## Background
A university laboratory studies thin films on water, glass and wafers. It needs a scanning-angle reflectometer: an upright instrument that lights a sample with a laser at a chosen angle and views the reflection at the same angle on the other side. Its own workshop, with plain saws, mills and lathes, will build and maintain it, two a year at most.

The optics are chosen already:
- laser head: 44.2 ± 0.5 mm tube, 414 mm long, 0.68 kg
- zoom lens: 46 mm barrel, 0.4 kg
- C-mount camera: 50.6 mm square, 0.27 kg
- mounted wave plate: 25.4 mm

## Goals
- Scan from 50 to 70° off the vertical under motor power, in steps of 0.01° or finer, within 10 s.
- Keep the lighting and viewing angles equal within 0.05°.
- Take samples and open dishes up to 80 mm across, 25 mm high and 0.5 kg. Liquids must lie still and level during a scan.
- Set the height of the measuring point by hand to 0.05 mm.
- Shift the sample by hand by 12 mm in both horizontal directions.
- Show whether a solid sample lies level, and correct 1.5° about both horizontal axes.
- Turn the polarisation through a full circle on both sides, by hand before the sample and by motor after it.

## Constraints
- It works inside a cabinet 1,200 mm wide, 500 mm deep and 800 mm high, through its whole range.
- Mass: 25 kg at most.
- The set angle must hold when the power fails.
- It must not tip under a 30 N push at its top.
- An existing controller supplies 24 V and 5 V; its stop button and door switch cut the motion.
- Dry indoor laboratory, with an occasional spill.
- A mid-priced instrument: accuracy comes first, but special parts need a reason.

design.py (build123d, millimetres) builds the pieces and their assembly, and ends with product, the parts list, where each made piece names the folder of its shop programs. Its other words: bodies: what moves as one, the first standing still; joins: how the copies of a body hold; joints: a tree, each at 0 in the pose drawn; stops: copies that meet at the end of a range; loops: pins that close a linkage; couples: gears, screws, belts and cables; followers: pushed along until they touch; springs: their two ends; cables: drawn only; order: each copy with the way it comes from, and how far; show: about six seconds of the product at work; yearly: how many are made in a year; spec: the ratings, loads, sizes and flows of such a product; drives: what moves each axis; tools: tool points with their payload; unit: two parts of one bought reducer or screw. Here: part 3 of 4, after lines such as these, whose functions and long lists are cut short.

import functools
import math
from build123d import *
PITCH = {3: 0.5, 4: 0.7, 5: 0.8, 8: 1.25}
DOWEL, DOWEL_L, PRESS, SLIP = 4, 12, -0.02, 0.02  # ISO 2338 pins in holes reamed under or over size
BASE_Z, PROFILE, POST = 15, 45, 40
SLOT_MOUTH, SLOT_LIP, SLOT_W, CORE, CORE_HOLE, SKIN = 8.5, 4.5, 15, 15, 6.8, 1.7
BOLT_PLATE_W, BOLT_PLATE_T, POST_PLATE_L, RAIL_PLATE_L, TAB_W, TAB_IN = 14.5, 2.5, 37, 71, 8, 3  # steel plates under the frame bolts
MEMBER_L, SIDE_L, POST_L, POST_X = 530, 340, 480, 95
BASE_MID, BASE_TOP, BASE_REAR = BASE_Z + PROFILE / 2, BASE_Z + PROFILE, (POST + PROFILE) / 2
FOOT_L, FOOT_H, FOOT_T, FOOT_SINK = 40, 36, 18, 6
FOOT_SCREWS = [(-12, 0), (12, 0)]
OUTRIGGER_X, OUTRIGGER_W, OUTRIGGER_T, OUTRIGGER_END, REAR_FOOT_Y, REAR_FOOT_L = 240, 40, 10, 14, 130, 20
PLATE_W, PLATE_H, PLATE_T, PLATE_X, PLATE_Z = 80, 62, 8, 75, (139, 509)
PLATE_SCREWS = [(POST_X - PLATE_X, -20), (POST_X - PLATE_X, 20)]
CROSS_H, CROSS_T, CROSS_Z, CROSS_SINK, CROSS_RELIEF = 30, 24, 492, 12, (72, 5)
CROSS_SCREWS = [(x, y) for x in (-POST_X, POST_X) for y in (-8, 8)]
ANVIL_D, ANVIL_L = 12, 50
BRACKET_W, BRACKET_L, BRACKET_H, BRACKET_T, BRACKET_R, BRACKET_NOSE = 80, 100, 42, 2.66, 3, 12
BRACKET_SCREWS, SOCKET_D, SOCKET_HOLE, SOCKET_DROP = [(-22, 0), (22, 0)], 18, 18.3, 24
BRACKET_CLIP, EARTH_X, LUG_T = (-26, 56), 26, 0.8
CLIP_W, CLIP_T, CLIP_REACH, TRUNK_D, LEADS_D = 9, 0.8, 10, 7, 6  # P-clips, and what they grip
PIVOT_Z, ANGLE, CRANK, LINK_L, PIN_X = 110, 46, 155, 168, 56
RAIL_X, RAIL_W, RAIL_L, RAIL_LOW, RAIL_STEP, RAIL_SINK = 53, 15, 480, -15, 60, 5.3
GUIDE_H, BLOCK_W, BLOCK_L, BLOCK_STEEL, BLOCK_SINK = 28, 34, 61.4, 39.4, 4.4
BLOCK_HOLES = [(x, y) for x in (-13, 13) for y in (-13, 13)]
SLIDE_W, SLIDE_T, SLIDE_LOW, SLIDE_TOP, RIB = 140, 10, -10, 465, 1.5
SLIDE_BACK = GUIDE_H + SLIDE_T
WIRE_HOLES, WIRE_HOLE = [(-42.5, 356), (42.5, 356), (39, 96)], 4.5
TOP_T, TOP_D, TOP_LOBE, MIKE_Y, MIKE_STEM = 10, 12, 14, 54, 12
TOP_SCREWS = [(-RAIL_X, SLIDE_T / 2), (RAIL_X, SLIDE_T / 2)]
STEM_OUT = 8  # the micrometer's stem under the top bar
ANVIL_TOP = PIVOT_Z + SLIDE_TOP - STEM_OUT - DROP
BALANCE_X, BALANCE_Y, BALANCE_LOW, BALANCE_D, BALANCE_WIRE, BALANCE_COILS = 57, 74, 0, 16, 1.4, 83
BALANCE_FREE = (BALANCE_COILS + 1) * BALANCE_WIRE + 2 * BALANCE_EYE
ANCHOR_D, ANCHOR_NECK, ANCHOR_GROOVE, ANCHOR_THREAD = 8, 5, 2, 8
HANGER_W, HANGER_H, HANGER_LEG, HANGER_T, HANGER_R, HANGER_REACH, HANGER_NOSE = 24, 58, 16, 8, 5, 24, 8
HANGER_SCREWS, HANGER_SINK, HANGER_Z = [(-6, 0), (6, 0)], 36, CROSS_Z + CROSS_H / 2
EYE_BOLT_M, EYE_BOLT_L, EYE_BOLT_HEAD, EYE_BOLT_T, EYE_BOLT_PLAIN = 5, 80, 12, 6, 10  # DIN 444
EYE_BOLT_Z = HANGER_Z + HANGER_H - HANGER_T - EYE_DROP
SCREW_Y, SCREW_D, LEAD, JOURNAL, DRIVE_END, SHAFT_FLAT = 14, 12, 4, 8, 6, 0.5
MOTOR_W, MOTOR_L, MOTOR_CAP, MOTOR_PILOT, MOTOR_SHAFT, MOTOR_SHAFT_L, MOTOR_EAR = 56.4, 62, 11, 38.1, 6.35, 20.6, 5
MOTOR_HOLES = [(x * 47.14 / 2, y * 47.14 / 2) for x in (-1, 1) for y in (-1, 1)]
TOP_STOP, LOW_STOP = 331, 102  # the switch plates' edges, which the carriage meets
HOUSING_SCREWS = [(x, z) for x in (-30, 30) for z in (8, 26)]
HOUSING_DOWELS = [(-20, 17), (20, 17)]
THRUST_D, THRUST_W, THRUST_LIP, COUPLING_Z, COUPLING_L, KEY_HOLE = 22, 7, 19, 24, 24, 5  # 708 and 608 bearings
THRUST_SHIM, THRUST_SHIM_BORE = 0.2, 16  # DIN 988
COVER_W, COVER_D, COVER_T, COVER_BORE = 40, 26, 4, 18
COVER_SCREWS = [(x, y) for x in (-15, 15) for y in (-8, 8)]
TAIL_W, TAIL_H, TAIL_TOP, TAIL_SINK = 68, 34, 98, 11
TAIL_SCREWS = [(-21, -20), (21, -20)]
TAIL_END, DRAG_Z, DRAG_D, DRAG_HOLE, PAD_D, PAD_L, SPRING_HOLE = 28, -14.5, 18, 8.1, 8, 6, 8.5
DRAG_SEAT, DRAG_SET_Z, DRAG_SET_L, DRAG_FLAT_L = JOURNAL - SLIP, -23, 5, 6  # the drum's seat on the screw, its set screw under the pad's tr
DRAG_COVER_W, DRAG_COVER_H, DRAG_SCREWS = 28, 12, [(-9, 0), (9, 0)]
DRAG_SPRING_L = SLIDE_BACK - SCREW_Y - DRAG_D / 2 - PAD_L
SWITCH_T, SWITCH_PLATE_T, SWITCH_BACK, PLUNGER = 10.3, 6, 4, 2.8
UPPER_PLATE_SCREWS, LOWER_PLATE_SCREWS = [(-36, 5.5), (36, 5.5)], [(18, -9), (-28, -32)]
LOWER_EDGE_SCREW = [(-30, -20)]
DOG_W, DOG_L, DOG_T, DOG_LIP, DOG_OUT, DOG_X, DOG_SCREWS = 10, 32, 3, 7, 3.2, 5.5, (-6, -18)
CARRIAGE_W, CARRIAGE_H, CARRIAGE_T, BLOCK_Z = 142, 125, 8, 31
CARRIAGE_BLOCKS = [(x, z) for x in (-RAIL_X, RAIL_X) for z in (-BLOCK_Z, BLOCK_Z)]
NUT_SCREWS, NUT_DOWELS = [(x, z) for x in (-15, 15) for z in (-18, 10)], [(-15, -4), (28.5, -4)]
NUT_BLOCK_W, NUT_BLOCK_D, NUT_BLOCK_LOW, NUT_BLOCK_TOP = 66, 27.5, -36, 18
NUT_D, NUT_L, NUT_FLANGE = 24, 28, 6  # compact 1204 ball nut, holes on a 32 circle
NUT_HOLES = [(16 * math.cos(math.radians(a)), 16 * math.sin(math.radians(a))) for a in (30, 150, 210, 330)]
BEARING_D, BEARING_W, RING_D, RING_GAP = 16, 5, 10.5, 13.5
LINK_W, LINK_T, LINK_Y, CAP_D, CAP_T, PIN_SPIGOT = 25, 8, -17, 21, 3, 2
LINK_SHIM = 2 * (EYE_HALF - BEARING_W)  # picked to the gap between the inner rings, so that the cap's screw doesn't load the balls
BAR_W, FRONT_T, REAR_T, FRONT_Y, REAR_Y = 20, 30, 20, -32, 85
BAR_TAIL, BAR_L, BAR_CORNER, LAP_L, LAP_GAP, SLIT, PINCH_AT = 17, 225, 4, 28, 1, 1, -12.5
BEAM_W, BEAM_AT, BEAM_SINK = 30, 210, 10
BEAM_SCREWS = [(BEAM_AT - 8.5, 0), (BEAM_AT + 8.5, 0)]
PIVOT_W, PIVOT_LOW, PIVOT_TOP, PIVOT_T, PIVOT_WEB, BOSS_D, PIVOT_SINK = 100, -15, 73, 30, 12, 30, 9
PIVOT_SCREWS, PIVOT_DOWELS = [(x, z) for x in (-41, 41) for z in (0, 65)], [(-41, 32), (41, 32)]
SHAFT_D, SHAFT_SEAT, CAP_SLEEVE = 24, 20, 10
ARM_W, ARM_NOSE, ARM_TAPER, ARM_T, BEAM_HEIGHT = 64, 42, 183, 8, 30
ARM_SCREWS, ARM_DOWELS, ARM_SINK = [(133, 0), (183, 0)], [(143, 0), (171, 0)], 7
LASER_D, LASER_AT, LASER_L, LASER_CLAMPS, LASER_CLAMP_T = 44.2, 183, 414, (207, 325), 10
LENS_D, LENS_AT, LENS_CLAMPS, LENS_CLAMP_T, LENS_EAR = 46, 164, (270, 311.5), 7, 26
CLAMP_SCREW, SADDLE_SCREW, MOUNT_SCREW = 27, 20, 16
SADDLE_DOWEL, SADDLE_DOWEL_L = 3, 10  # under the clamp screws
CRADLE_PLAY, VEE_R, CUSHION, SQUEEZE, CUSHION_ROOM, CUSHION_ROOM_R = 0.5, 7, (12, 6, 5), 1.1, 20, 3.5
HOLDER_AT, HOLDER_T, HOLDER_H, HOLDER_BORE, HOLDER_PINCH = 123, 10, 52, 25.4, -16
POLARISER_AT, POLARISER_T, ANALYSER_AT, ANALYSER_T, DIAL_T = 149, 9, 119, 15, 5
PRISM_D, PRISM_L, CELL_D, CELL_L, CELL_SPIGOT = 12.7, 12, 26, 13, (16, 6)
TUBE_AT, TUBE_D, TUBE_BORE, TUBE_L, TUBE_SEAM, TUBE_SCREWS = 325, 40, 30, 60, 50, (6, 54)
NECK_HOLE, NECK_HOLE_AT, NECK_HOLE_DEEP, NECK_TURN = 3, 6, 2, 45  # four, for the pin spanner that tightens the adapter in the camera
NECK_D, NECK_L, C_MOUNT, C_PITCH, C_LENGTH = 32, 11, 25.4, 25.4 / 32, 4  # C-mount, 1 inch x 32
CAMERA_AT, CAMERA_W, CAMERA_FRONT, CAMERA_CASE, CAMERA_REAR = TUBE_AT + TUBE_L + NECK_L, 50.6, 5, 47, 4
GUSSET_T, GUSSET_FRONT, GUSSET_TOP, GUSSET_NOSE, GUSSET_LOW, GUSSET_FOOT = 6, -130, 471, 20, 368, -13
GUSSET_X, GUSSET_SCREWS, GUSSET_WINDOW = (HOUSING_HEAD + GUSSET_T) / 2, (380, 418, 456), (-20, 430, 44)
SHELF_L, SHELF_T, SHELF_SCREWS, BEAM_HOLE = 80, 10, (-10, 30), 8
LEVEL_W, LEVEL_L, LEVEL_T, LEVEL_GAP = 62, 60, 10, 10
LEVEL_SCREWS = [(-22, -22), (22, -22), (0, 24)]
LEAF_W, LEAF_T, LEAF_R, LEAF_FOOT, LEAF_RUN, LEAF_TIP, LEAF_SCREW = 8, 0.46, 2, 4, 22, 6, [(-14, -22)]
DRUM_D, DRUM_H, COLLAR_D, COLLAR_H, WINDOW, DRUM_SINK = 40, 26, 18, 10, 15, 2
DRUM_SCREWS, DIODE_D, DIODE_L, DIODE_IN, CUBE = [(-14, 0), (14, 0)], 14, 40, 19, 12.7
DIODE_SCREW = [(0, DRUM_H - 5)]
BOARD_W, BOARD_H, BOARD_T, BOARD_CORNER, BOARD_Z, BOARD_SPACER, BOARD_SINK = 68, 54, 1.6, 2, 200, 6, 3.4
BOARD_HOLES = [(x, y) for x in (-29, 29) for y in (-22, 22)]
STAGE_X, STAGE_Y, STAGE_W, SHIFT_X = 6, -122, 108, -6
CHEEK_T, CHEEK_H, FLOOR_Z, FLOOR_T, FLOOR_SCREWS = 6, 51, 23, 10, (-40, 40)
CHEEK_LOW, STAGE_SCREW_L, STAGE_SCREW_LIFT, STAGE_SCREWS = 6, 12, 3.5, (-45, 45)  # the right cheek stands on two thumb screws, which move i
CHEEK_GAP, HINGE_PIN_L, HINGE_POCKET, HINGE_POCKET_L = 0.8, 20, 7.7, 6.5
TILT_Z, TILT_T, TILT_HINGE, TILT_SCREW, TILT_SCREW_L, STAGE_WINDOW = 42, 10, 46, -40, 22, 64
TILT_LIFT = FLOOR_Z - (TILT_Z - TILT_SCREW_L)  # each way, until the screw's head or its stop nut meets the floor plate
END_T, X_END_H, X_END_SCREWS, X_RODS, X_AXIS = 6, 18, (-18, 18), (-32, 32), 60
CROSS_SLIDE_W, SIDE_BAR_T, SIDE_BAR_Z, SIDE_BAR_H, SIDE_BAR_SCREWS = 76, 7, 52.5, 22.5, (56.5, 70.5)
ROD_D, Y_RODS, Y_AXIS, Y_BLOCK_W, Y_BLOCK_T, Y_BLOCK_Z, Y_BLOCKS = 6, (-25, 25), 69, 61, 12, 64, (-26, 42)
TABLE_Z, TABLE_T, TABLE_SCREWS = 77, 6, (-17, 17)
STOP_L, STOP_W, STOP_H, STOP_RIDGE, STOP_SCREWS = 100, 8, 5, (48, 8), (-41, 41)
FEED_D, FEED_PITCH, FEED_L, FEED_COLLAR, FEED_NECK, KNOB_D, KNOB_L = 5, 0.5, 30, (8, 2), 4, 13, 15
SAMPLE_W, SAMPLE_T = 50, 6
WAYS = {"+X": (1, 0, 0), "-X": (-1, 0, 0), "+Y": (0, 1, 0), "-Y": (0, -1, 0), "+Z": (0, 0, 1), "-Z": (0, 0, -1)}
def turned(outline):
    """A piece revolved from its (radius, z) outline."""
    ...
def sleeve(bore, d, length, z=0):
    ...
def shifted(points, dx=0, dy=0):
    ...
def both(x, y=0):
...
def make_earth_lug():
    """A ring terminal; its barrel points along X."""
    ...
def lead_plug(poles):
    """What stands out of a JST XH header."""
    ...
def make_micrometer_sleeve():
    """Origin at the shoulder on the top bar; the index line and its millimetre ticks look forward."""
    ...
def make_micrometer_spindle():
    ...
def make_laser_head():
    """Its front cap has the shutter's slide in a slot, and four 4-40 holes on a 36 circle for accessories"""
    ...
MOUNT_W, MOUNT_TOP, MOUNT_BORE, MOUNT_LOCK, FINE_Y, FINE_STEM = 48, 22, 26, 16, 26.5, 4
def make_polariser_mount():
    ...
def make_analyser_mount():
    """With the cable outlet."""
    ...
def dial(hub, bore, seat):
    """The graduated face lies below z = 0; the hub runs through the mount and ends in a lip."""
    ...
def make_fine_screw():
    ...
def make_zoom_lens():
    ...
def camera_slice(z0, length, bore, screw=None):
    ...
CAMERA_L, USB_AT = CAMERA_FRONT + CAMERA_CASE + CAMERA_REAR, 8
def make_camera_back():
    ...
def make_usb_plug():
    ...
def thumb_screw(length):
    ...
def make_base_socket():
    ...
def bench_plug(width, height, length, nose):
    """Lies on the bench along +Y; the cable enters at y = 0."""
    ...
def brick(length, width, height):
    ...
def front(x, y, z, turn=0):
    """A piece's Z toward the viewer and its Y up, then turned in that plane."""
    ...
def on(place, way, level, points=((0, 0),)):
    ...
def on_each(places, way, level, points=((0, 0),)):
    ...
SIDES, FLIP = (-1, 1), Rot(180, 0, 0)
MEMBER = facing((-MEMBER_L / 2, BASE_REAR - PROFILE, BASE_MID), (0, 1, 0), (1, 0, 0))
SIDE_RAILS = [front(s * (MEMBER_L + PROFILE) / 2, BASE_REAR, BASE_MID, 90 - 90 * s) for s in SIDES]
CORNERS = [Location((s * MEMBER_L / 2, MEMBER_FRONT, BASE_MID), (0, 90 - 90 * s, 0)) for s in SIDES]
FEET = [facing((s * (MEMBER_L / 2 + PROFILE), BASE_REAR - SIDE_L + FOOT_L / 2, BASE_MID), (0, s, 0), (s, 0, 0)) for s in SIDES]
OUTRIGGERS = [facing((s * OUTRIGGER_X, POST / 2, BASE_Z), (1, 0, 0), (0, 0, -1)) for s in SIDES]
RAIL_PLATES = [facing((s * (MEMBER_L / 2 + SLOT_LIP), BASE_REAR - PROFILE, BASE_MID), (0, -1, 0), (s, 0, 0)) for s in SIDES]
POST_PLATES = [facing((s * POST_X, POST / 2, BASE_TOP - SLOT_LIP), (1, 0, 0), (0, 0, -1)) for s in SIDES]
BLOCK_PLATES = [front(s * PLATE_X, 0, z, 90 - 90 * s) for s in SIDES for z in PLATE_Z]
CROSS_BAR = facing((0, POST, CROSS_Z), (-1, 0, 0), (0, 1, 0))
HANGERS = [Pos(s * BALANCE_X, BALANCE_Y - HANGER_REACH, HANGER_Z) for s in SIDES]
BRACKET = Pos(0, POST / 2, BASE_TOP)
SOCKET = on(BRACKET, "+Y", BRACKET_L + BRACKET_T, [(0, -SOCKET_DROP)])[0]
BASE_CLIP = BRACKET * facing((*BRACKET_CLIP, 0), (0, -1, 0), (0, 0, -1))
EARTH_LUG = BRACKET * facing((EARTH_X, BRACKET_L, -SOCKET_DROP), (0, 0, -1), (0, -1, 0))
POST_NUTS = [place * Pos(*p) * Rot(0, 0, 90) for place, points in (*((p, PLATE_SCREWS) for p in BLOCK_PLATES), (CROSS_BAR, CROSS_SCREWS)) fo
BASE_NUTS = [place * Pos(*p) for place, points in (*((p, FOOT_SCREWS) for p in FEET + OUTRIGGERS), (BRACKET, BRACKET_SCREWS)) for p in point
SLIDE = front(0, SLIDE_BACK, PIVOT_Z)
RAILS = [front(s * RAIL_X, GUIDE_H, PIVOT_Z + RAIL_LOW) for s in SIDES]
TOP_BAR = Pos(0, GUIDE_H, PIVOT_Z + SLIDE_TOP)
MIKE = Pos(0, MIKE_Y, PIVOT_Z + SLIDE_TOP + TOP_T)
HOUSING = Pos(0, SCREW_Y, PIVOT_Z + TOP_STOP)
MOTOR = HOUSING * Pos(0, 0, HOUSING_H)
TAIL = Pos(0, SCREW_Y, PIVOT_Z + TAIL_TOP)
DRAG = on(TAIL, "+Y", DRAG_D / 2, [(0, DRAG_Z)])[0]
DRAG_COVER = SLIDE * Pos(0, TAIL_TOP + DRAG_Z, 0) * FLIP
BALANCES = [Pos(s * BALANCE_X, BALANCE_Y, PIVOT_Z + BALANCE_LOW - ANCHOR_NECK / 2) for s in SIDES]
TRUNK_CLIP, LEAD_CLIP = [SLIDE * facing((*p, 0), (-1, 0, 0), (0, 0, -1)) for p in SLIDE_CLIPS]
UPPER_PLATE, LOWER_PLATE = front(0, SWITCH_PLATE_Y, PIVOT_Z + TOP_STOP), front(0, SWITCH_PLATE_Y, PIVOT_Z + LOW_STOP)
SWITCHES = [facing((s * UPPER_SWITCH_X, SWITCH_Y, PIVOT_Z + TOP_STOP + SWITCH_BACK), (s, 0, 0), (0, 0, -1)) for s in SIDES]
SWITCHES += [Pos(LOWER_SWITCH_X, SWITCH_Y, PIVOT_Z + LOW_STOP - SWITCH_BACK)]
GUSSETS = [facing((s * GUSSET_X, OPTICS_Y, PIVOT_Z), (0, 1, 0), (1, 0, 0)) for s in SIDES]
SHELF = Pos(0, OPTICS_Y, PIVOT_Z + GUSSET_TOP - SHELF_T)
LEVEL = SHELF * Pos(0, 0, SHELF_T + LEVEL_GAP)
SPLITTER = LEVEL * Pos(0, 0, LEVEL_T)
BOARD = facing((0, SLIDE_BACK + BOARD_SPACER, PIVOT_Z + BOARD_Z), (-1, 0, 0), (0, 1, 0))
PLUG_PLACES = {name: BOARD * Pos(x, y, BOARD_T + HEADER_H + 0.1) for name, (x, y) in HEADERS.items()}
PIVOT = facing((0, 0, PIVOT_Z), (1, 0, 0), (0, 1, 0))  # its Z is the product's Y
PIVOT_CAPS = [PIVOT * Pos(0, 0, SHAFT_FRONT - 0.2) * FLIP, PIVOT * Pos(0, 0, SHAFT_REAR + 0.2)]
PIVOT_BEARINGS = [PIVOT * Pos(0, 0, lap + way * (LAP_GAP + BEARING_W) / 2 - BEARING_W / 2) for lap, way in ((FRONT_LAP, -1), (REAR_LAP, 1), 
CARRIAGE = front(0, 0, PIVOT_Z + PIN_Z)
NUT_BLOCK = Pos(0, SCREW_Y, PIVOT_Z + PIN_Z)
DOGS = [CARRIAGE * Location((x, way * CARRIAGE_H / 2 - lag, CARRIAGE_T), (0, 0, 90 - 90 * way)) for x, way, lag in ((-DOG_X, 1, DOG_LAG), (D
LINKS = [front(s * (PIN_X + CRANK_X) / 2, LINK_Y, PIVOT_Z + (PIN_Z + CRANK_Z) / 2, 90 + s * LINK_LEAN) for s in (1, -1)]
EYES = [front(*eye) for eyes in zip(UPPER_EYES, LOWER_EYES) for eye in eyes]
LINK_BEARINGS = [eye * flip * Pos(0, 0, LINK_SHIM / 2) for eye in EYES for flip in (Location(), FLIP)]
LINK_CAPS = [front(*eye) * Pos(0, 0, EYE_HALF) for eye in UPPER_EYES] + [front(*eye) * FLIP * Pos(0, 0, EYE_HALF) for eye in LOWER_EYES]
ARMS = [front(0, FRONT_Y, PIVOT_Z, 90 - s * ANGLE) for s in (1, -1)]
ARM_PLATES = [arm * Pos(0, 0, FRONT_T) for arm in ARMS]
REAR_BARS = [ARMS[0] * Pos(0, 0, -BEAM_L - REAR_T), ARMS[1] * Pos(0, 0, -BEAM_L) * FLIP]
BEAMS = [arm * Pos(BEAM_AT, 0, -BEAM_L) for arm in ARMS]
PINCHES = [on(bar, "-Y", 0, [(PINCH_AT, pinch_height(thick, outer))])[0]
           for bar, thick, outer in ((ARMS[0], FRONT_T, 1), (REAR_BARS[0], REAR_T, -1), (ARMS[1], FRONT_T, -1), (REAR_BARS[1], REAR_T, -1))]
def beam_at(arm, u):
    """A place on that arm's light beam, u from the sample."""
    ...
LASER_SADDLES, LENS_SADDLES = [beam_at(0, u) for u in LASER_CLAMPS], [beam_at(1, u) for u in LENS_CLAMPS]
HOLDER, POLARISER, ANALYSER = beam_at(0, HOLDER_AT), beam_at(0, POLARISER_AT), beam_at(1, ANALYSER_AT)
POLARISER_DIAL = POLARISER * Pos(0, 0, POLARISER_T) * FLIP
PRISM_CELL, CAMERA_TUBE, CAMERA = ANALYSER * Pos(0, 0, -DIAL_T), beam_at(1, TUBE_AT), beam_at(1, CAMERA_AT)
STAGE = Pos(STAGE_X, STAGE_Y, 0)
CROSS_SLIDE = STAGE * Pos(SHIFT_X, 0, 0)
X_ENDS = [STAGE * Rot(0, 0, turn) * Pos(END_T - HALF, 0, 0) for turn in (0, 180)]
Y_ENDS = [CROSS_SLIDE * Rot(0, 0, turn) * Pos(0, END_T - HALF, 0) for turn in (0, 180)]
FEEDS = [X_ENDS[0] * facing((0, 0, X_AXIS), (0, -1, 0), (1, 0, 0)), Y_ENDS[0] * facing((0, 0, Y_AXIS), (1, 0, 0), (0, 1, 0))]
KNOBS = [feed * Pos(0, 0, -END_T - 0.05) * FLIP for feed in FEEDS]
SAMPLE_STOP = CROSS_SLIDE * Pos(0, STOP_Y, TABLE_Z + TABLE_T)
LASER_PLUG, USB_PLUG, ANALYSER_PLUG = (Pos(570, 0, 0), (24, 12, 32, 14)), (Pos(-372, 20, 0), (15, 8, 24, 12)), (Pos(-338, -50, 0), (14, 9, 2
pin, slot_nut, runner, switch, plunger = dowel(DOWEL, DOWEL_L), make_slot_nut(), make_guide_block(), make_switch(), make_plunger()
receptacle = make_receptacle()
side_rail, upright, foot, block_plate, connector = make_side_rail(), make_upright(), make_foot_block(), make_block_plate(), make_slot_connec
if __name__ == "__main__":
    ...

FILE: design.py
    rail, gusset, dog, link, rear_bar, beam = make_guide_rail(), make_gusset(), make_dog(), make_link(), make_rear_bar(), make_beam()
    pivot_cap, link_cap, upper_pin, lower_pin, fine_screw = make_pivot_cap(), make_link_cap(), make_upper_pin(), make_lower_pin(), make_fine_screw()
    laser_saddle, laser_clamp, lens_saddle, lens_clamp = make_laser_saddle(), make_laser_clamp(), make_lens_saddle(), make_lens_clamp()
    x_end, y_end, side_bar, table_block, feed, knob = make_x_end_plate(), make_y_end_plate(), make_side_bar(), make_table_block(), make_feed_screw(), make_knob()
    small_inner, small_outer, flanged_outer = inner_ring(10.6, BEARING_W), outer_ring(10.6, BEARING_D, BEARING_W), outer_ring(10.6, BEARING_D, BEARING_W, 1)
    thrust_inner, thrust_outer = inner_ring(13.2, THRUST_W), outer_ring(13.2, THRUST_D, THRUST_W)
    shim, spacer, prism = sleeve(JOURNAL + 0.1, RING_D, LAP_GAP), sleeve(3.2, 6, BOARD_SPACER), dowel(PRISM_D, PRISM_L)
    spring, drag_spring, hinge_spring = sleeve(4.6, 6.6, LEVEL_GAP), sleeve(5.05, 7.55, DRAG_SPRING_L), sleeve(5.5, 7.1, HINGE_POCKET_L + CHEEK_GAP)
    outrigger, rail_plate, post_plate = make_outrigger(), bolt_plate(RAIL_PLATE_L, both(PROFILE / 2)), bolt_plate(POST_PLATE_L, [(0, 0)], keyed=True)
    balance_spring, hanger, eye_bolt, lower_anchor = make_balance_spring(), make_spring_hanger(), make_eye_bolt(), spring_anchor(BALANCE_Y - SLIDE_BACK)
    link_shim, cushion = sleeve(JOURNAL + 0.1, RING_D, LINK_SHIM, -LINK_SHIM / 2), brick(*CUSHION)
    assembly = Compound(children=[
        MEMBER * make_rear_member(),  # Rear member-1
        *[p * side_rail for p in SIDE_RAILS],  # Side rail
        *[Pos(s * POST_X, POST / 2, BASE_TOP) * upright for s in SIDES],  # Upright
        *[p * rail_plate for p in RAIL_PLATES],  # Rail bolt plate
        *[p * post_plate for p in POST_PLATES],  # Upright bolt plate
        *[p * button_screw(8, 25) for p in on_each(RAIL_PLATES, "+Z", BOLT_PLATE_T, both(PROFILE / 2)) + on_each(POST_PLATES, "+Z", BOLT_PLATE_T)],  # Frame bolt
        *[p * connector for p in CORNERS],  # Slot connector
        *[p * set_screw(5, 12) for way in ("-Y", "-X") for p in on_each(CORNERS, way, (PROFILE - CORE) / 2 - 12, [(-CONNECTOR_SCREW, 0)])],  # Connector screw
        *[p * slot_nut for p in BASE_NUTS + POST_NUTS],  # Slot nut
        *[p * foot for p in FEET],  # Foot block
        *[p * cap_screw(5, 20) for p in on_each(FEET, "+Z", FOOT_T - FOOT_SINK, FOOT_SCREWS)],  # Foot screw
        *[p * set_screw(8, 50) for p in on_each(FEET, "+Y", 50 - BASE_MID, [(0, FOOT_T / 2)])],  # Levelling screw
        *[p * outrigger for p in OUTRIGGERS],  # Outrigger
        *[p * sunk_screw(5, 20) for p in on_each(OUTRIGGERS, "+Z", OUTRIGGER_T, FOOT_SCREWS)],  # Outrigger screw
        *[p * set_screw(8, REAR_FOOT_L) for p in on_each(OUTRIGGERS, "-Z", BASE_Z - REAR_FOOT_L, OUTRIGGER_FOOT)],  # Rear levelling screw
        *[p * hex_nut(8, 13, 4) for p in on_each(FEET, "-Y", -FOOT_H / 2, [(0, FOOT_T / 2)]) + on_each(OUTRIGGERS, "-Z", 0, OUTRIGGER_FOOT)],  # Foot nut
        CROSS_BAR * make_cross_bar(),  # Cross bar-1
        *[p * cap_screw(5, 20) for p in on(CROSS_BAR, "+Z", CROSS_T - CROSS_SINK, CROSS_SCREWS)],  # Cross bar screw
        Pos(0, MIKE_Y, ANVIL_TOP - ANVIL_L) * dowel(ANVIL_D, ANVIL_L),  # Anvil-1
        BRACKET * make_socket_bracket(),  # Socket bracket-1
        *[p * button_screw(5, 10) for p in on(BRACKET, "+Z", BRACKET_T, BRACKET_SCREWS)],  # Bracket screw
        SOCKET * make_base_socket(),  # Base socket-1
        SOCKET * Pos(0, 0, -BRACKET_T - 4) * hex_nut(SOCKET_D, 21, 4),  # Socket nut-1
        EARTH_LUG * make_earth_lug(),  # Earth lug-1
        BASE_CLIP * cable_clip(TRUNK_D),  # Base clip-1
        *[on(p, "-Z", -BRACKET_T)[0] * button_screw(4, 8) for p in (EARTH_LUG, BASE_CLIP)],  # Stud screw
        *[p * Pos(0, 0, z) * hex_nut(4, 7, 3.2) for p, z in ((EARTH_LUG, LUG_T), (BASE_CLIP, 2 * CLIP_T))],  # Bracket nut
        *[p * block_plate for p in BLOCK_PLATES],  # Block plate
        *[p * sunk_screw(5, 16) for p in on_each(BLOCK_PLATES, "+Z", PLATE_T, PLATE_SCREWS)],  # Block plate screw
        *[p * cap_screw(4, 8) for p in on_each(BLOCK_PLATES, "+Z", PLATE_T - BLOCK_SINK, PLATE_BLOCK) + on(CARRIAGE, "+Z", CARRIAGE_T - BLOCK_SINK, CARRIAGE_SCREWS)],  # Block screw
        *[front(s * RAIL_X, GUIDE_H, z) * runner for s in SIDES for z in PLATE_Z],  # Guide block
        *[CARRIAGE * Pos(x, z, -GUIDE_H) * runner for x, z in CARRIAGE_BLOCKS],  # Guide block
        SLIDE * make_slide_plate(),  # Slide plate-1
        *[p * rail for p in RAILS],  # Guide rail
        *[p * cap_screw(4, 16) for p in on(SLIDE, "+Z", SLIDE_T + RAIL_W - RAIL_SINK, RAIL_SCREWS)],  # Rail screw
        *[p * pin for p in on(SLIDE, "+Z", -5, PIVOT_DOWELS) + on(SLIDE, "+Z", SLIDE_T + 5 - DOWEL_L, shifted(HOUSING_DOWELS, 0, TOP_STOP))],  # Slide dowel
        TOP_BAR * make_top_bar(),  # Top bar-1
        *[p * cap_screw(5, 20) for p in on(TOP_BAR, "+Z", TOP_T, TOP_SCREWS)],  # Top bar screw
        MIKE * make_micrometer_sleeve(),  # Micrometer sleeve-1
        MIKE * make_micrometer_spindle(),  # Micrometer spindle-1
        MIKE * Pos(0, 0, -TOP_T - 6) * hex_nut(MIKE_STEM, 18, 6),  # Micrometer nut-1
        *[p * hanger for p in HANGERS],  # Spring hanger
        *[p * cap_screw(4, 30) for p in on_each(HANGERS, "+Z", HANGER_H - HANGER_SINK, HANGER_SCREWS)],  # Hanger screw
        *[Pos(s * BALANCE_X, BALANCE_Y, EYE_BOLT_Z) * eye_bolt for s in SIDES],  # Upper anchor
        *[p * hex_nut(EYE_BOLT_M, 8, 4.7) for way, z in (("+Z", HANGER_H), ("-Z", HANGER_H - HANGER_T)) for p in on_each(HANGERS, way, z, [(0, HANGER_REACH)])],  # Trim nut
        *[p * lower_anchor for p in on(SLIDE, "-Z", 0, both(BALANCE_X, BALANCE_LOW))],  # Lower anchor
        *[p * balance_spring for p in BALANCES],  # Balance spring
        HOUSING * make_motor_block(),  # Motor block-1
        *[p * cap_screw(5, 20) for p in on(SLIDE, "-Z", 0, shifted(HOUSING_SCREWS, 0, TOP_STOP))],  # Motor block screw

        *[HOUSING * Pos(0, 0, z) * thrust_inner for z in (0, THRUST_W)],  # Thrust inner ring
        *[HOUSING * Pos(0, 0, z) * thrust_outer for z in (0, THRUST_W)],  # Thrust outer ring
        HOUSING * sleeve(THRUST_SHIM_BORE, THRUST_D - 0.1, THRUST_SHIM, 2 * THRUST_W),  # Thrust shim-1
        HOUSING * Pos(0, 0, -COVER_T) * make_bearing_cover(),  # Bearing cover-1
        *[p * cap_screw(3, 10) for p in on(HOUSING, "-Z", -COVER_T, COVER_SCREWS)],  # Cover screw
        HOUSING * make_ball_screw(),  # Ball screw-1
        HOUSING * Pos(0, 0, 2 * THRUST_W) * make_lock_nut(),  # Lock nut-1
        HOUSING * Pos(0, 0, COUPLING_Z) * make_coupling(),  # Coupling-1
        *[on(HOUSING, "+Y", d / 2 - SHAFT_FLAT + 6, [key])[0] * set_screw(3, 6) for d, key in zip((DRIVE_END, MOTOR_SHAFT), COUPLING_KEYS)],  # Coupling screw
        MOTOR * motor_slice(0, MOTOR_CAP, MOTOR_SHAFT + 0.06, ears=True),  # Stepper flange-1
        MOTOR * motor_slice(MOTOR_CAP, MOTOR_L - MOTOR_CAP, 30.3),  # Stepper stator-1
        MOTOR * motor_slice(MOTOR_L - MOTOR_CAP, MOTOR_L, MOTOR_SHAFT + 0.06),  # Stepper end cap-1
        MOTOR * make_stepper_rotor(),  # Stepper rotor-1
        *[p * cap_screw(5, 16) for p in on(MOTOR, "+Z", MOTOR_EAR, MOTOR_HOLES)],  # Motor screw
        TAIL * make_tail_block(),  # Tail block-1
        *[p * cap_screw(5, 25) for p in on(TAIL, "-Y", HOUSING_FRONT + TAIL_SINK + 2, TAIL_SCREWS)],  # Tail block screw
        TAIL * Pos(0, 0, -THRUST_W) * inner_ring(12.5, THRUST_W),  # Tail inner ring-1
        TAIL * Pos(0, 0, -THRUST_W) * outer_ring(12.5, THRUST_D, THRUST_W),  # Tail outer ring-1
        TAIL * Pos(0, 0, -THRUST_W) * FLIP * make_drag_drum(),  # Drag drum-1
        on(TAIL, "+Y", JOURNAL / 2 - SHAFT_FLAT + DRAG_SET_L, [(0, DRAG_SET_Z)])[0] * set_screw(4, DRAG_SET_L),  # Drum screw-1
        DRAG * make_drag_pad(),  # Drag pad-1
        DRAG * Pos(0, 0, PAD_L) * drag_spring,  # Drag spring-1
        DRAG_COVER * make_drag_cover(),  # Drag cover-1
        *[p * cap_screw(3, 10) for p in on(DRAG_COVER, "+Z", COVER_T, DRAG_SCREWS)],  # Drag screw
        UPPER_PLATE * make_upper_switch_plate(),  # Upper switch plate-1
        *[p * sunk_screw(4, 12) for p in on(UPPER_PLATE, "+Z", SWITCH_PLATE_T, UPPER_PLATE_SCREWS)],  # Upper plate screw
        LOWER_PLATE * make_lower_switch_plate(),  # Lower switch plate-1
        *[p * button_screw(5, 16) for p in on(LOWER_PLATE, "+Z", SWITCH_PLATE_T, LOWER_PLATE_SCREWS)],  # Lower plate screw
        on(LOWER_PLATE, "+Z", SWITCH_PLATE_T, LOWER_EDGE_SCREW)[0] * button_screw(3, 12),  # Plate edge screw-1
        *[p * switch for p in SWITCHES],  # Limit switch
        *[p * plunger for p in SWITCHES],  # Plunger
        *[SWITCHES[0] * Pos(x, 0, z) * receptacle for x, z in TERMINALS[::2]],  # Red receptacle
        *[p * Pos(x, 0, z) * receptacle for p in SWITCHES[1:] for x, z in TERMINALS[::2]],  # Black receptacle
        *[p * wire_bush(SWITCH_PLATE_T) for p in on(UPPER_PLATE, "+Z", SWITCH_PLATE_T, shifted(WIRE_HOLES[:2], 0, -TOP_STOP))],  # Short bush
        *[p * wire_bush(SLIDE_T) for p in on(SLIDE, "-Z", 0, WIRE_HOLES)],  # Long bush
        *[p * button_screw(3, 14) for p in on(UPPER_PLATE, "+Z", SWITCH_PLATE_T + SWITCH_T, UPPER_SWITCH_HOLES) + on(LOWER_PLATE, "+Z", SWITCH_PLATE_T + SWITCH_T, LOWER_SWITCH_HOLES)],  # Switch screw
        SLIDE * make_pivot_block(),  # Pivot block-1
        *[p * cap_screw(5, 30) for p in on(SLIDE, "-Z", PIVOT_SINK - PIVOT_T, PIVOT_SCREWS)],  # Pivot block screw
        PIVOT * make_pivot_shaft(),  # Pivot shaft-1
        on(SLIDE, "-Y", -SHAFT_SEAT / 2 - 5, [(0, -PIVOT_T / 2)])[0] * set_screw(5, 5),  # Shaft screw-1
        *[p * small_inner for p in PIVOT_BEARINGS],  # Pivot inner ring
        *[p * small_outer for p in PIVOT_BEARINGS],  # Pivot outer ring
        *[PIVOT * Pos(0, 0, y - LAP_GAP / 2) * shim for y in (FRONT_LAP, REAR_LAP)],  # Pivot shim
        *[p * pivot_cap for p in PIVOT_CAPS],  # Pivot cap
        *[p * sunk_screw(4, 25) for p in on_each(PIVOT_CAPS, "+Z", PIVOT_CAP[-1][1])],  # Pivot screw
        *[p * gusset for p in GUSSETS],  # Gusset
        *[p * cap_screw(3, 16) for p in on(SLIDE, "-Z", 0, GUSSET_HOLES)],  # Gusset screw
        SHELF * make_shelf(),  # Shelf-1
        *[p * button_screw(4, 12) for way, s in (("-X", -1), ("+X", 1)) for p in on(SHELF, way, s * (GUSSET_X + GUSSET_T / 2), [(y, SHELF_T / 2) for y in SHELF_SCREWS])],  # Shelf screw
        LEVEL * make_levelling_plate(),  # Levelling plate-1
        *[p * spring for p in on(SHELF, "+Z", SHELF_T, LEVEL_SCREWS)],  # Levelling spring
        SHELF * Pos(*LEAF_SCREW[0], SHELF_T) * make_levelling_leaf(),  # Levelling leaf-1
        on(SHELF, "+Z", SHELF_T + LEAF_T, LEAF_SCREW)[0] * button_screw(3, 6),  # Leaf screw-1
        *[p * cap_screw(4, 30) for p in on(SHELF, "-Z", 0, LEVEL_SCREWS)],  # Aiming screw
        SPLITTER * make_splitter_housing(),  # Splitter housing-1
        *[p * cap_screw(3, 30) for p in on(SPLITTER, "+Z", DRUM_H - DRUM_SINK, DRUM_SCREWS)],  # Splitter screw
        SPLITTER * brick(CUBE, CUBE, CUBE),  # Splitter cube-1
        SPLITTER * Pos(0, -CUBE, 0) * brick(WINDOW - 0.1, 2, WINDOW - 0.1),  # Screen-1
        SPLITTER * Pos(0, 0, DRUM_TOP - DIODE_IN) * dowel(DIODE_D - 0.04, DIODE_L),  # Diode laser-1
        on(SPLITTER, "+Y", DIODE_D / 2 + 12 - 0.02, DIODE_SCREW)[0] * set_screw(3, 12),  # Diode screw-1
        BOARD * make_junction_board(),  # Junction board-1
        *[p * spacer for p in on(BOARD, "+Z", -BOARD_SPACER, BOARD_HOLES)],  # Board spacer
        *[p * cap_screw(3, 20) for p in on(BOARD, "-Z", BOARD_SINK - SLIDE_T - BOARD_SPACER, BOARD_HOLES)],  # Board screw
        *[p * hex_nut(3, 5.5, 2.4) for p in on(BOARD, "+Z", BOARD_T, BOARD_HOLES)],  # Board nut
        TRUNK_CLIP * cable_clip(TRUNK_D),  # Trunk clip-1
        LEAD_CLIP * cable_clip(LEADS_D),  # Lead clip-1
        *[p * button_screw(4, 6) for p in on_each((TRUNK_CLIP, LEAD_CLIP), "+Z", 2 * CLIP_T)],  # Clip screw
        PLUG_PLACES["motor"] * lead_plug(4),  # Motor plug-1
        PLUG_PLACES["trunk"] * lead_plug(10),  # Trunk plug-1
        PLUG_PLACES["diode"] * lead_plug(3),  # Diode plug-1
        *[PLUG_PLACES[name] * lead_plug(2) for name in ("home", "upper", "lower")],  # Lead plug
        CARRIAGE * make_carriage_plate(),  # Carriage plate-1
        NUT_BLOCK * make_nut_block(),  # Nut block-1
        *[p * sunk_screw(5, 16) for p in on(CARRIAGE, "+Z", CARRIAGE_T, NUT_SCREWS)],  # Nut block screw
        *[p * pin for p in on(CARRIAGE, "+Z", 5 - DOWEL_L, NUT_DOWELS)],  # Carriage dowel
        NUT_BLOCK * Pos(0, 0, NUT_BLOCK_LOW) * make_ball_nut(),  # Ball nut-1
        *[p * cap_screw(3, 12) for p in on(NUT_BLOCK, "-Z", NUT_BLOCK_LOW - NUT_FLANGE, NUT_HOLES)],  # Ball nut screw
        *[p * dog for p in DOGS],  # Dog
        *[p * button_screw(4, 10) for p in on(CARRIAGE, "+Z", CARRIAGE_T + DOG_T, DOG_HOLES)],  # Dog screw
        *[CARRIAGE * Pos(x, 0, CARRIAGE_T) * upper_pin for x in (PIN_X, -PIN_X)],  # Upper pin
        *[arm * Pos(CRANK, 0, 0) * FLIP * lower_pin for arm in ARMS],  # Lower pin
        *[p * link for p in LINKS],  # Link
        *[p * small_inner for p in LINK_BEARINGS],  # Link inner ring
        *[p * flanged_outer for p in LINK_BEARINGS],  # Link outer ring
        *[p * link_shim for p in EYES],  # Link shim
        *[p * link_cap for p in LINK_CAPS],  # Link cap
        *[p * button_screw(4, 25) for p in on_each(LINK_CAPS[:2], "+Z", CAP_T)],  # Upper pin screw
        *[p * button_screw(4, 35) for p in on_each(LINK_CAPS[2:], "+Z", CAP_T)],  # Lower pin screw
        ARMS[0] * make_laser_bar(),  # Laser bar-1
        ARMS[1] * make_camera_bar(),  # Camera bar-1
        *[p * rear_bar for p in REAR_BARS],  # Rear bar
        *[p * Pos(0, 0, BAR_W / 2) * cap_screw(3, 20) for p in PINCHES],  # Pinch screw
        *[p * beam for p in BEAMS],  # Beam
        *[p * cap_screw(5, 30) for arm in ARMS for p in on(arm, "+Z", FRONT_T - BEAM_SINK, BEAM_SCREWS) + on(arm, "-Z", -BEAM_L - REAR_T, BEAM_SCREWS)],  # Beam screw
        *[p * Pos(0, 0, z - DOWEL_L / 2) * pin for p in BEAMS for z in (BEAM_L, 0)],  # Beam dowel
        ARM_PLATES[0] * make_laser_plate(),  # Laser plate-1
        ARM_PLATES[1] * make_camera_plate(),  # Camera plate-1
        *[p * cap_screw(5, 30) for p in on_each(ARMS, "-Z", ARM_SINK, ARM_SCREWS)],  # Arm plate screw
        *[p * pin for p in on_each(ARM_PLATES, "+Z", -DOWEL_L / 2, ARM_DOWELS)],  # Arm dowel
        *[p * dowel(SADDLE_DOWEL, SADDLE_DOWEL_L) for plate, points in zip(ARM_PLATES, (LASER_DOWELS, LENS_DOWELS)) for p in on(plate, "+Z", ARM_T - SADDLE_DOWEL_L / 2, points)],  # Saddle dowel
        *[p * cap_screw(4, 16) for p in on(ARM_PLATES[0], "-Z", 0, LASER_FIXINGS) + on(ARM_PLATES[1], "-Z", 0, CAMERA_FIXINGS)],  # Holder screw
        *[p * laser_saddle for p in LASER_SADDLES],  # Laser saddle
        *[p * laser_clamp for p in LASER_SADDLES],  # Laser clamp
        *[p * lens_saddle for p in LENS_SADDLES],  # Lens saddle
        *[p * lens_clamp for p in LENS_SADDLES],  # Lens clamp
        *[p * Pos(0, cushion_seat(d), 0) * Rot(90, 0, 0) * cushion for places, d in ((LASER_SADDLES, LASER_D), (LENS_SADDLES, LENS_D)) for p in places],  # Clamp pad
        *[p * cap_screw(4, 35) for p in on_each(LASER_SADDLES, "+Y", BEAM_HEIGHT - BLOCK_SINK, both(CLAMP_SCREW)) + on_each(LENS_SADDLES, "+Y", LENS_EAR, both(CLAMP_SCREW))],  # Clamp screw
        beam_at(0, LASER_AT) * make_laser_head(),  # Laser head-1
        HOLDER * make_wave_plate_holder(),  # Wave plate holder-1
        on(HOLDER, "+Y", HOLDER_TOP - BLOCK_SINK, [(HOLDER_PINCH, 0)])[0] * cap_screw(4, 25),  # Wave plate screw-1
        HOLDER * Pos(0, 0, 2 - HOLDER_T / 2) * dowel(HOLDER_BORE, 6),  # Wave plate-1
        POLARISER * make_polariser_mount(),  # Polariser mount-1
        POLARISER_DIAL * dial(POLARISER_T, CELL_BORE, PRISM_L),  # Polariser dial-1
        on(POLARISER, "+X", 0, [(FINE_Y, 4.5)])[0] * fine_screw,  # Polariser fine screw-1
        ANALYSER * make_analyser_mount(),  # Analyser mount-1
        ANALYSER * dial(ANALYSER_T + 11, CELL_SPIGOT[0], CELL_SPIGOT[1] + 0.5),  # Analyser dial-1
        on(ANALYSER, "-X", 0, [(FINE_Y, 4.5)])[0] * fine_screw,  # Analyser fine screw-1
        on(ANALYSER, "+Y", MOUNT_TOP, [(-8.5, 12.5)])[0] * turned([(0, 0), (2, 0), (2, 9.5), (5, 9.5), (5, 14), (4.5, 14.5), (0, 14.5)]),  # Analyser lock-1
        PRISM_CELL * make_prism_cell(),  # Prism cell-1
        *[p * prism for p in (POLARISER_DIAL * Pos(0, 0, -DIAL_T), PRISM_CELL * Pos(0, 0, -PRISM_L))],  # Prism
        beam_at(1, LENS_AT) * make_zoom_lens(),  # Zoom lens-1
        beam_at(1, LENS_AT + 2) * dowel(26, 3),  # Front glass-1
        CAMERA_TUBE * make_camera_tube(),  # Camera tube-1
        *[p * set_screw(3, 5) for p in on(CAMERA_TUBE, "+Y", TUBE_D / 2 - 0.02, [(0, z) for z in TUBE_SCREWS])],  # Tube screw
        CAMERA_TUBE * Pos(0, 0, TUBE_L) * Rot(0, 0, NECK_TURN) * make_camera_adapter(),  # Camera adapter-1
        CAMERA * camera_slice(0, CAMERA_FRONT, C_MOUNT, screw=0),  # Camera front-1
        CAMERA * camera_slice(CAMERA_FRONT, CAMERA_CASE, ADAPTER_BORE),  # Camera case-1
        CAMERA * make_camera_back(),  # Camera back-1
        CAMERA * Pos(USB_AT, 0, CAMERA_L) * make_usb_plug(),  # Camera plug-1
        STAGE * Pos(-HALF - CHEEK_GAP, 0, 0) * make_left_cheek(),  # Left cheek-1
        STAGE * Pos(HALF + CHEEK_GAP, 0, 0) * make_right_cheek(),  # Right cheek-1
        *[p * thumb_screw(STAGE_SCREW_L) for p in on(STAGE, "-Z", CHEEK_LOW - STAGE_SCREW_LIFT, [(HALF + CHEEK_GAP + CHEEK_T / 2, y) for y in STAGE_SCREWS])],  # Stage screw
        STAGE * make_stage_floor(),  # Stage floor-1
        *[p * sunk_screw(4, 12) for way, s in (("-X", -1), ("+X", 1)) for p in on(STAGE, way, s * (HALF + CHEEK_GAP + CHEEK_T), FLOOR_HOLES)],  # Cheek screw
        on(STAGE, "-Z", TILT_Z - TILT_SCREW_L, [(0, TILT_SCREW)])[0] * thumb_screw(TILT_SCREW_L),  # Tilt screw-1
        STAGE * Pos(0, TILT_SCREW, FLOOR_Z + FLOOR_T + TILT_LIFT) * hex_nut(3, 5.5, 1.5),  # Tilt stop nut-1
        STAGE * make_tilt_plate(),  # Tilt plate-1
        *[p * dowel(DOWEL, HINGE_PIN_L) for way, s in (("-X", -1), ("+X", 1)) for p in on(STAGE, way, s * (HALF + CHEEK_T - HINGE_PIN_L), HINGE)],  # Hinge pin
        on(STAGE, "-X", -HALF, HINGE)[0] * sleeve(4.3, 9, CHEEK_GAP),  # Hinge washer-1
        on(STAGE, "+X", HALF - HINGE_POCKET_L, HINGE)[0] * hinge_spring,  # Hinge spring-1
        *[p * x_end for p in X_ENDS],  # X end plate
        *[p * cap_screw(3, 16) for p in on(STAGE, "-Z", TILT_Z, X_END_HOLES)],  # X end screw
        *[p * dowel(ROD_D, STAGE_W) for p in on(STAGE, "+X", -HALF, [(y, X_AXIS) for y in X_RODS]) + on(CROSS_SLIDE, "+Y", -HALF, [(x, Y_AXIS) for x in Y_RODS])],  # Guide rod
        *[CROSS_SLIDE * Pos(s * (CROSS_SLIDE_W - SIDE_BAR_T) / 2, 0, 0) * side_bar for s in SIDES],  # Side bar
        *[p * y_end for p in Y_ENDS],  # Y end plate
        *[p * button_screw(3, 12) for p in on_each(Y_ENDS, "-Y", -END_T, Y_END_HOLES)],  # Y end screw
        *[CROSS_SLIDE * Pos(0, y, 0) * table_block for y in Y_BLOCKS],  # Table block
        *[p * feed for p in FEEDS],  # Feed screw
        *[p * knob for p in KNOBS],  # Knob
        *[p * set_screw(3, 4) for p in on_each(KNOBS, "+Y", FEED_NECK / 2 + 4 - 0.02, [(0, KNOB_L / 3)])],  # Knob screw
        CROSS_SLIDE * make_table(),  # Table-1
        *[p * sunk_screw(3, 12) for p in on(CROSS_SLIDE, "+Z", TABLE_Z + TABLE_T, TABLE_HOLES)],  # Table screw
        SAMPLE_STOP * make_sample_stop(),  # Sample stop-1
        *[p * button_screw(3, 10) for p in on(SAMPLE_STOP, "+Z", STOP_H, STOP_HOLES)],  # Stop screw
        SAMPLE_STOP * Pos(0, -(STOP_W + SAMPLE_W) / 2, 0) * brick(SAMPLE_W, SAMPLE_W, SAMPLE_T),  # Sample-1
        LASER_PLUG[0] * bench_plug(*LASER_PLUG[1]),  # Laser plug-1
        USB_PLUG[0] * bench_plug(*USB_PLUG[1]),  # USB plug-1
        ANALYSER_PLUG[0] * bench_plug(*ANALYSER_PLUG[1]),  # Analyser plug-1
    ])


# ---------------------------------------------------------------- product
def n(name, *numbers):
    """Copies by name: n("Dog") is the first, n("Dog", 3) the first three, n("Dog", 2, 3) the second to the third."""
    first, last = (1, *numbers, 1)[:2] if len(numbers) < 2 else numbers
    return [f"{name}-{k}" for k in range(first, last + 1)]


def ones(*names):
    return [name if name[-1].isdigit() else f"{name}-1" for name in names]


def point(place, x=0, y=0, z=0):
    return list((place * Pos(x, y, z)).position)


def way(place, x=0, y=0, z=1):
    return list((Location((0, 0, 0), place.orientation) * Pos(x, y, z)).position)


def put(copies, side, travel=40, **more):
    return {"put": ones(copies) if isinstance(copies, str) else copies, "from": list(WAYS[side]) if isinstance(side, str) else side, "travel": travel, **more}


def start(*names):
    return {"put": ones(*names)}


def group(name, *steps):
    return {"group": name, "steps": list(steps)}


def made(finish, material, *names):
    return {name: {"folder": name.lower().replace(" ", "_"), "material": material, "finish": finish} for name in names}


def bought(name, *pieces, **more):
    return {piece: {"bought": name, **more} for piece in pieces}


def screws(size, *pieces):
    return bought(size, *pieces, finish=STEEL)


def thread(male, d, pitch, a, b):
    return {"male": male, "d": d, "pitch": pitch, "from": list(a), "to": list(b)}


ALU, BLACK, BRIGHT, STEEL = "aluminium 6061-T6", "#26262b anodised aluminium", "#c9cbcd anodised aluminium", "stainless steel"
GUIDE = "linear guide HGH15CA: rail 480 long with four blocks"
BALL_SCREW = "ball screw 12 x 4 with compact flanged nut and machined ends"
STEPPER = "NEMA 23 stepper motor, 62 long, 2 A, 1.1 N m, 24 V"
MICROMETER = "micrometer head 50 mm, lead screw 0.5, spherical tip, stem 12 with clamp thread"
MICROSWITCH = "V3 microswitch with pin plunger, 5 A"
POLARISER_UNIT = "rotation mount for 1/2 inch optics with worm fine screw"
ANALYSER_UNIT = "rotation mount with piezo motor 12 V 2 W, encoder and worm fine screw"
ZOOM, CAMERA_UNIT = "zoom microscope lens 2.5x to 10x", "USB camera 5 V 2.5 W, C-mount"


def mount_threads(thick):
    return [thread(False, 4, 0.7, (x, -BEAM_HEIGHT, z), (x, 10 - BEAM_HEIGHT, z)) for x, z in both(MOUNT_SCREW, thick / 2)]


pieces = {
    **made(BRIGHT, "aluminium 6063-T6", "Rear member", "Side rail", "Upright"),
    **made(BRIGHT, ALU, "Foot block", "Outrigger", "Block plate", "Cross bar", "Spring hanger", "Tilt plate", "X end plate", "Y end plate", "Table"),
    **made("aluminium", "aluminium 5052-H32", "Socket bracket"),
    **made(BLACK, ALU, "Slide plate", "Top bar", "Motor block", "Bearing cover", "Tail block", "Drag cover", "Upper switch plate", "Lower switch plate", "Pivot block",
           "Gusset", "Shelf", "Levelling plate", "Splitter housing", "Carriage plate", "Nut block", "Dog", "Link", "Laser bar", "Camera bar", "Rear bar", "Beam",
           "Laser plate", "Camera plate", "Laser saddle", "Laser clamp", "Lens saddle", "Lens clamp", "Wave plate holder", "Camera tube", "Camera adapter",
           "Left cheek", "Right cheek", "Stage floor", "Side bar", "Table block"),
    **made("blackened steel", "steel C45", "Pivot shaft"),
    **made(STEEL, "stainless steel 303", "Pivot cap", "Link cap", "Upper pin", "Lower pin", "Feed screw", "Drag drum"),
    **made(STEEL, "stainless spring steel 301", "Levelling leaf"),
    **made("brass", "brass C360", "Prism cell", "Knob"),
    **made("white plastic", "PTFE", "Sample stop"),
    **made("green plastic", "FR4", "Junction board"),
    **made("brown plastic", "phenolic laminate", "Drag pad"),
    **screws("ISO7380 M8x25", "Frame bolt"),
    **bought("ISO4762 M5x30", "Pivot block screw"),
    **screws("ISO4762 M5x30", "Beam screw", "Arm plate screw"),
    **screws("ISO4762 M5x25", "Tail block screw"),
    **screws("ISO4762 M5x20", "Foot screw", "Cross bar screw", "Top bar screw", "Motor block screw"),
    **screws("ISO4762 M5x16", "Motor screw"),
    **screws("ISO4762 M4x35", "Clamp screw"),
    **screws("ISO4762 M4x30", "Aiming screw", "Hanger screw"),
    **screws("ISO4762 M4x25", "Wave plate screw"),
    **screws("ISO4762 M4x16", "Rail screw", "Holder screw"),
    **screws("ISO4762 M4x8", "Block screw"),
    **screws("ISO4762 M3x30", "Splitter screw"),
    **screws("ISO4762 M3x20", "Pinch screw"),
    **screws("ISO4762 M3x16", "Gusset screw", "X end screw"),
    **bought("ISO4762 M3x20", "Board screw"),
    **screws("ISO4762 M3x12", "Ball nut screw"),
    **screws("ISO4762 M3x10", "Cover screw", "Drag screw"),
    **screws("ISO7380 M5x16", "Lower plate screw"),
    **screws("ISO7380 M5x10", "Bracket screw"),
    **screws("ISO7380 M4x35", "Lower pin screw"),
    **screws("ISO7380 M4x25", "Upper pin screw"),
    **screws("ISO7380 M4x12", "Shelf screw"),
    **screws("ISO7380 M4x10", "Dog screw"),
    **screws("ISO7380 M4x8", "Stud screw"),
    **screws("ISO7380 M4x6", "Clip screw"),
    **screws("ISO7380 M3x14", "Switch screw"),
    **screws("ISO7380 M3x12", "Y end screw", "Plate edge screw"),
    **screws("ISO7380 M3x10", "Stop screw"),
    **screws("ISO7380 M3x6", "Leaf screw"),
    **screws("ISO10642 M5x20", "Outrigger screw"),
    **screws("ISO10642 M5x16", "Block plate screw", "Nut block screw"),
    **screws("ISO10642 M4x25", "Pivot screw"),
    **screws("ISO10642 M4x12", "Upper plate screw", "Cheek screw"),
    **screws("ISO10642 M3x12", "Table screw"),
    **bought("ISO4026 M8x50", "Levelling screw"),
    **bought("ISO4026 M8x20", "Rear levelling screw"),
    **bought("ISO4026 M5x12", "Connector screw"),
    **bought("ISO4026 M5x5", "Shaft screw"),
    **bought("ISO4026 M4x5", "Drum screw"),
    **bought("ISO4026 M3x6", "Coupling screw"),
    **bought("ISO4026 M3x5", "Tube screw"),
    **bought("ISO4026 M3x4", "Knob screw"),
    **bought("ISO4026 M3x12", "Diode screw"),
    **bought("ISO2338 4x12", "Slide dowel", "Carriage dowel", "Beam dowel", "Arm dowel"),
    **bought("ISO2338 4x20", "Hinge pin"),
    **bought("ISO2338 3x10", "Saddle dowel"),
    **bought("NYLON M4", "Hinge washer"),
    **bought("ISO10511 M8x1", "Lock nut"),
    **bought("ISO4035 M8", "Foot nut"),
    **bought("ISO4035 M3", "Tilt stop nut", finish="blackened steel"),

    **bought("ISO4032 M5", "Trim nut"),
    **bought("ISO4032 M4", "Bracket nut"),
    **bought("ISO4032 M3", "Board nut"),
    **bought("micrometer clamp nut M12 x 1", "Micrometer nut", material="steel C45", finish="blackened steel", threads=[thread(False, MIKE_STEM, 1, (0, 0, 0), (0, 0, 6))]),
    **bought("BEARING 688", "Pivot inner ring", "Pivot outer ring"),
    **bought("BEARING 608", "Tail inner ring", "Tail outer ring"),
    **bought("flanged ball bearing F688ZZ, 8 x 16 x 5", "Link inner ring", "Link outer ring", material="bearing steel 100Cr6", finish=STEEL),
    **bought("angular contact ball bearing 708, 8 x 22 x 7", "Thrust inner ring", "Thrust outer ring", material="bearing steel 100Cr6", finish=STEEL),
    **bought("hardened dowel pin ISO 8734 12 x 50", "Anvil", material="bearing steel 100Cr6", finish=STEEL),
    **bought("hardened ground rod 6 h6 x 108", "Guide rod", material="hardened shaft steel", finish=STEEL),
    **bought("shim ring 8 x 10.5 x 1", "Pivot shim", material="stainless steel 304", finish=STEEL),
    **bought("shim ring 8 x 10.5 x 0.2", "Link shim", material="stainless steel 304", finish=STEEL),
    **bought("shim ring DIN 988 16 x 22 x 0.2", "Thrust shim", material="spring steel", finish=STEEL),
    **bought("self-adhesive rubber pad 12 x 6 x 5, 70 Shore A", "Clamp pad", material="rubber EPDM", finish="black rubber"),
    **bought("spacer 6 x 3.2 x 6", "Board spacer", material="brass C360", finish="nickel"),
    **bought("compression spring 1 x 6.6, free length 13", "Levelling spring", material="stainless steel 304", finish=STEEL, grams=1),
    **bought("compression spring DIN 2098 1.25 x 6.3, free length 12, solid 6.9, 28.4 N/mm", "Drag spring", material="spring steel", finish="blackened steel", grams=1),
    **bought("compression spring DIN 2098 0.8 x 6.3, free length 10.5, solid 4.4, 4.77 N/mm", "Hinge spring", material="spring steel", finish="blackened steel", grams=0.4),
    **bought(f"extension spring {BALANCE_WIRE} x {BALANCE_D} with eye and hook, {BALANCE_COILS} coils, free length {BALANCE_FREE:.0f}, 0.152 N/mm, initial tension 8 N, to 60 N",
             "Balance spring", material="spring steel", finish="blackened steel", grams=47),
    **bought(f"eye bolt DIN 444 LB M{EYE_BOLT_M} x {EYE_BOLT_L}", "Upper anchor", material="stainless steel 304", finish=STEEL,
             threads=[thread(True, EYE_BOLT_M, PITCH[EYE_BOLT_M], (0, 0, EYE_BOLT_PLAIN), (0, 0, EYE_BOLT_L))]),
    **bought("grooved spring anchor M5, 8 x 41", "Lower anchor", material="stainless steel 303", finish=STEEL, threads=[thread(True, 5, 0.8, (0, 0, 0), (0, 0, -ANCHOR_THREAD))]),
    **bought("toothed slot nut 8 M5 with spring ball", "Slot nut", material="mild steel S235", finish="zinc steel", threads=[thread(False, 5, 0.8, (0, 0, -1), (0, 0, -NUT_IN))]),
    **bought("standard fastening plate for slot 8, with anti-twist tabs", "Upright bolt plate", material="structural steel S355", finish="zinc steel"),
    **bought("two-hole fastening plate for slot 8, 45 centres", "Rail bolt plate", material="structural steel S355", finish="zinc steel"),
    **bought("inner corner connector for slot 8", "Slot connector", material="cast steel", finish="zinc steel",
             threads=[thread(False, 5, 0.8, (-CONNECTOR_SCREW, 0.5, 0), (-CONNECTOR_SCREW, CONNECTOR_IN, 0)), thread(False, 5, 0.8, (0.5, -CONNECTOR_SCREW, 0), (CONNECTOR_IN, -CONNECTOR_SCREW, 0))]),
    **bought("knurled thumb screw DIN 653 M3 x 12", "Stage screw", material="free-cutting steel 11SMnPb30", finish="blackened steel", threads=[thread(True, 3, 0.5, (0, 0, 0), (0, 0, -STAGE_SCREW_L))]),
    **bought("knurled thumb screw DIN 653 M3 x 22", "Tilt screw", material="free-cutting steel 11SMnPb30", finish="blackened steel", threads=[thread(True, 3, 0.5, (0, 0, 0), (0, 0, -TILT_SCREW_L))]),
    **bought("M16 panel socket, 12 poles, 3 A, keyed", "Base socket", material="brass C360", finish="nickel", grams=18, threads=[thread(True, SOCKET_D, 0.75, (0, 0, 0), (0, 0, -11))]),
    **bought("panel nut M18 x 0.75", "Socket nut", material="brass C360", finish="nickel", threads=[thread(False, SOCKET_D, 0.75, (0, 0, 0), (0, 0, 4))]),
    **bought("ring terminal M4 for 0.75 mm2", "Earth lug", material="brass C260", finish="nickel"),
    **bought("cable P-clip 7", "Base clip", "Trunk clip", material="PA6", finish="black plastic"),
    **bought("cable P-clip 6", "Lead clip", material="PA6", finish="black plastic"),
    **bought(GUIDE, "Guide rail", material="hardened shaft steel", finish=STEEL, grams=696),
    **bought(GUIDE, "Guide block", material="hardened shaft steel", finish="dark steel", grams=180, threads=[thread(False, 4, 0.7, (x, y, GUIDE_H), (x, y, GUIDE_H - 6)) for x, y in BLOCK_HOLES]),
    **bought(BALL_SCREW, "Ball screw", material="hardened shaft steel", finish=STEEL, grams=195, threads=[thread(True, JOURNAL, 1, (0, 0, 2 * THRUST_W - 1.5), (0, 0, COUPLING_Z - 0.5))]),
    **bought(BALL_SCREW, "Ball nut", material="hardened shaft steel", finish=STEEL, grams=90),
    **bought("bellows coupling 19 x 24 with set screw hubs, 6 and 6.35, 2 N m", "Coupling", material="stainless steel 304", finish=STEEL, grams=20,
             threads=[thread(False, 3, 0.5, (0, 3.2, z - COUPLING_Z), (0, 9.4, z - COUPLING_Z)) for _, z in COUPLING_KEYS]),
    **bought(STEPPER, "Stepper flange", material="aluminium A380", finish="aluminium", grams=70),
    **bought(STEPPER, "Stepper stator", material="electrical steel M400-50A", finish="black paint", grams=470),
    **bought(STEPPER, "Stepper end cap", material="aluminium A380", finish="#55565a paint", grams=65),
    **bought(STEPPER, "Stepper rotor", material="steel C45", finish=STEEL, grams=195),
    **bought(MICROMETER, "Micrometer sleeve", material="steel C45", finish="#b9bcbd paint", grams=70, threads=[thread(True, MIKE_STEM, 1, (0, 0, 1.5 - TOP_T), (0, 0, -TOP_T - STEM_OUT))]),
    **bought(MICROMETER, "Micrometer spindle", material="hardened shaft steel", finish="#b9bcbd paint", grams=90),
    **bought(MICROSWITCH, "Limit switch", material="PBT-GF30", finish="#a9aeb4 plastic", grams=6),
    **bought(MICROSWITCH, "Plunger", material="PBT-GF30", finish="black plastic", grams=0.2),
    **bought("insulated receptacle for 4.8 x 0.5 tabs, red", "Red receptacle", material="brass C260", finish="#b3202c plastic", grams=0.5),
    **bought("insulated receptacle for 4.8 x 0.5 tabs, black", "Black receptacle", material="brass C260", finish="black plastic", grams=0.5),
    **bought("rubber cable grommet 4.5 x 6", "Short bush", material="rubber EPDM", finish="black rubber"),
    **bought("rubber cable grommet 4.5 x 10", "Long bush", material="rubber EPDM", finish="black rubber"),
    **bought("keyed plug JST XHP-2, 3 A", "Lead plug", material="PA6", finish="white plastic"),
    **bought("keyed plug JST XHP-3, 3 A", "Diode plug", material="PA6", finish="white plastic"),  # its middle pole is empty; it doesn't fit a switch's header
    **bought("keyed plug JST XHP-4, 3 A", "Motor plug", material="PA6", finish="white plastic"),
    **bought("keyed plug JST XHP-10, 3 A", "Trunk plug", material="PA6", finish="white plastic"),
    **bought("laser diode module 650 nm 1 mW, 3.3 V 40 mA, 14 x 40", "Diode laser", material="brass C360", finish=BLACK, grams=20),
    **bought("beam splitter cube 12.7", "Splitter cube", material="glass", finish="clear", grams=5),
    **bought("ground glass screen 15 x 15 x 2", "Screen", material="glass", finish="#6b6d6a plastic", grams=1),
    **bought("helium-neon laser head 632.8 nm 7 mW, 44.2 tube, 2500 V 6.5 mA, with shutter", "Laser head", material=ALU, finish="#17171a paint", grams=680),
    **bought("mounted quarter-wave plate 25.4", "Wave plate", material="glass", finish="clear", grams=7),
    **bought("Glan-Thompson prism 12.7", "Prism", material="glass", finish="clear", grams=4),
    **bought(POLARISER_UNIT, "Polariser mount", material=ALU, finish=BLACK, grams=50, threads=mount_threads(POLARISER_T)),
    **bought(POLARISER_UNIT, "Polariser dial", material=ALU, finish=BLACK, grams=25),
    **bought(POLARISER_UNIT, "Polariser fine screw", material="stainless steel 303", finish="chrome", grams=10),
    **bought(ANALYSER_UNIT, "Analyser mount", material=ALU, finish=BLACK, grams=100, threads=mount_threads(ANALYSER_T)),
    **bought(ANALYSER_UNIT, "Analyser dial", material=ALU, finish=BLACK, grams=40),
    **bought(ANALYSER_UNIT, "Analyser fine screw", material="stainless steel 303", finish="chrome", grams=10),
    **bought(ANALYSER_UNIT, "Analyser lock", material="brass C360", finish="brass", grams=4),
    **bought(ZOOM, "Zoom lens", material=ALU, finish="#17171a paint", grams=400),
    **bought(ZOOM, "Front glass", material="glass", finish="clear", grams=4),
    **bought(CAMERA_UNIT, "Camera front", material=ALU, finish=BLACK, grams=30, threads=[thread(False, C_MOUNT, C_PITCH, (0, 0, 0), (0, 0, CAMERA_FRONT))]),
    **bought(CAMERA_UNIT, "Camera case", material=ALU, finish="#4f9bd6 paint", grams=205),
    **bought(CAMERA_UNIT, "Camera back", material=ALU, finish=BLACK, grams=30),
    **bought("USB-B cable plug", "Camera plug", material="PVC", finish="#b4bac4 plastic", grams=8),
